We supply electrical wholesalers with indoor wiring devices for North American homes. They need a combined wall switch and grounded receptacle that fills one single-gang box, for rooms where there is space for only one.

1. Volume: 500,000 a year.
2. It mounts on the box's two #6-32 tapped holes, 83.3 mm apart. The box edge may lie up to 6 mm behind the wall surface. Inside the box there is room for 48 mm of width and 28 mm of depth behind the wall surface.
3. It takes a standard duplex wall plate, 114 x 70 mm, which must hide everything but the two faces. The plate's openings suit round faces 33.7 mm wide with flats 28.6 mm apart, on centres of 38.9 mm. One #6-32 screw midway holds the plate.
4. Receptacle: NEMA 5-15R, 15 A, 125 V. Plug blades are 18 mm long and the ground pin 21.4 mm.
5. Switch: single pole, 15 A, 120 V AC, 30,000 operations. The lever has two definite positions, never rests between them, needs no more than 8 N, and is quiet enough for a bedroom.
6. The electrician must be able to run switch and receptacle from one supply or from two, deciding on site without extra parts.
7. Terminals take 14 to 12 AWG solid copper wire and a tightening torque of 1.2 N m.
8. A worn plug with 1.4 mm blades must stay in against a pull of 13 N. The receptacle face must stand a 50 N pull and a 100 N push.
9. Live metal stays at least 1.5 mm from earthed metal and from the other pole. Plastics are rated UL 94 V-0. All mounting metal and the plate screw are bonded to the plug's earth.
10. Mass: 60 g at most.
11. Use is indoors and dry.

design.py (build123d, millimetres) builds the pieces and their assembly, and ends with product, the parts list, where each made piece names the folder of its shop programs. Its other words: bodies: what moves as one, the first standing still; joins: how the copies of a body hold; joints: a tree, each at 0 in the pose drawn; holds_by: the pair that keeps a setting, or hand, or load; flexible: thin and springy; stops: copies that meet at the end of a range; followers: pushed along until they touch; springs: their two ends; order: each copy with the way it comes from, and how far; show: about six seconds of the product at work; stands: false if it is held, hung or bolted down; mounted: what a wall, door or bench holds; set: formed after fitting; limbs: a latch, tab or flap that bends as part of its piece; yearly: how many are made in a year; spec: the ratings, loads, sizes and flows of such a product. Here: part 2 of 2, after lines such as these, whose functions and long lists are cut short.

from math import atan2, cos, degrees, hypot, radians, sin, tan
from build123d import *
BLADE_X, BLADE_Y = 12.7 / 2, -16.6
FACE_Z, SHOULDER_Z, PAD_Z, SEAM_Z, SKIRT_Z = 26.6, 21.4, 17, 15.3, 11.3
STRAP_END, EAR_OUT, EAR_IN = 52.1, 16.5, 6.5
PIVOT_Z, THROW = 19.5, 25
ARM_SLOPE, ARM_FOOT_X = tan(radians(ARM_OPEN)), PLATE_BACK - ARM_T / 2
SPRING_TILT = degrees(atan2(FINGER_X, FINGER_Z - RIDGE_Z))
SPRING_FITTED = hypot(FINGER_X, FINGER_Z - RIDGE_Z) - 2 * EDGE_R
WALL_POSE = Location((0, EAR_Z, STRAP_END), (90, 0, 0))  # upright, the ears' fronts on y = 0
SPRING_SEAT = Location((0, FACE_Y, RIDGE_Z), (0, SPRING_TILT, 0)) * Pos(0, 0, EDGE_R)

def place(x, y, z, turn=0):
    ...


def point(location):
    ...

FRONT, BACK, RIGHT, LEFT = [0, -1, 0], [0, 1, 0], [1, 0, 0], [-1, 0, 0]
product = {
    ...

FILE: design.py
    "followers": [{"joint": "arm", "between": ["arm", "Toggle-1"], "toward": 1}],
    "springs": [{"copy": "Spring-1", "from": ["frame", point(WALL_POSE * SPRING_SEAT)],
                 "to": ["toggle", point(WALL_POSE * SPRING_SEAT * Pos(0, 0, SPRING_FITTED))]}],

    "order": [
        {"group": "line", "steps": [
            {"put": ["Contact arm-1"]},
            {"put": ["Moving contact-1"], "from": [-ARM_SLOPE, -1, 0], "travel": 8},
            {"put": ["Line terminal-1"], "from": RIGHT, "travel": 40},
            {"put": ["Arm rivet-1"], "from": RIGHT, "travel": 10},
            {"put": ["Line screw-1", "Line screw-2"], "from": RIGHT, "travel": 15}]},
        {"group": "load", "steps": [
            {"put": ["Load terminal-1"]},
            {"put": ["Fixed contact-1"], "from": BACK, "travel": 20},
            {"put": ["Load screw-1"], "from": LEFT, "travel": 15}]},
        {"group": "neutral", "steps": [{"put": ["Neutral terminal-1"]}, {"put": ["Neutral screw-1"], "from": LEFT, "travel": 15}]},
        {"group": "back", "steps": [  # all of it stays in the base when that is turned over
            {"put": ["Base-1"]},
            {"put": ["@line"], "from": FRONT, "travel": 30},
            {"put": ["@neutral"], "from": FRONT, "travel": 30},
            {"put": ["@load"], "from": FRONT, "travel": 30},  # it presses the arm back from its free bend
            {"put": ["Bumper-1", "Bumper-2"], "from": FRONT, "travel": 20},
            {"put": ["Spring-1"], "from": [tan(radians(SPRING_TILT)), -1, 0], "travel": 25}]},
        {"group": "body", "steps": [  # built face down, so that the toggle lies in its seats; tested before the post is flared
            {"put": ["Cover-1"]},
            {"put": ["Toggle-1"], "path": [[0, 2, 0], [20 * tan(radians(THROW)), 20, 0], [0, 20, 0]]},
            {"put": ["@back"], "from": BACK, "travel": 30},  # lever and spring stand upright for this; drawn at OFF
            {"put": [f"Cover screw-{n}" for n in (1, 2, 3, 4)], "from": BACK, "travel": 25}]},
        {"put": ["Strap-1"]},
        {"put": ["Ground clip-1"], "from": FRONT, "travel": 30},
        {"put": ["Ground rivet-1"], "from": BACK, "travel": 10},
        {"put": ["Ground screw-1"], "from": RIGHT, "travel": 15},
        {"put": ["@body"], "from": FRONT, "travel": 30},
        {"put": ["Centre post-1"], "from": FRONT, "travel": 35},
        {"put": ["Mounting screw-1", "Mounting screw-2"], "from": FRONT, "travel": 20},
        {"put": ["Retainer-1", "Retainer-2"], "from": BACK, "travel": 25},
    ],
    "show": [{"move": {"switch": 2 * THROW}, "seconds": 1.5}, {"move": {"switch": 0}, "seconds": 1.5},
             {"move": {"switch": 2 * THROW}, "seconds": 1.5}, {"move": {"switch": 0}, "seconds": 1.5}],
    "stands": False,
    "mounted": ["Strap-1", "Mounting screw-1", "Mounting screw-2"],
    "spec": {"volts": 125, "watts": 1875, "size": [None, None, 2 * STRAP_END], "grams": 60,
             "loads": [{"on": "Cover-1", "newtons": 50, "way": FRONT, "at": point(place(0, BLADE_Y, FACE_Z))},
                       {"on": "Cover-1", "newtons": 100, "way": BACK, "at": point(place(0, BLADE_Y, FACE_Z))}]},
}
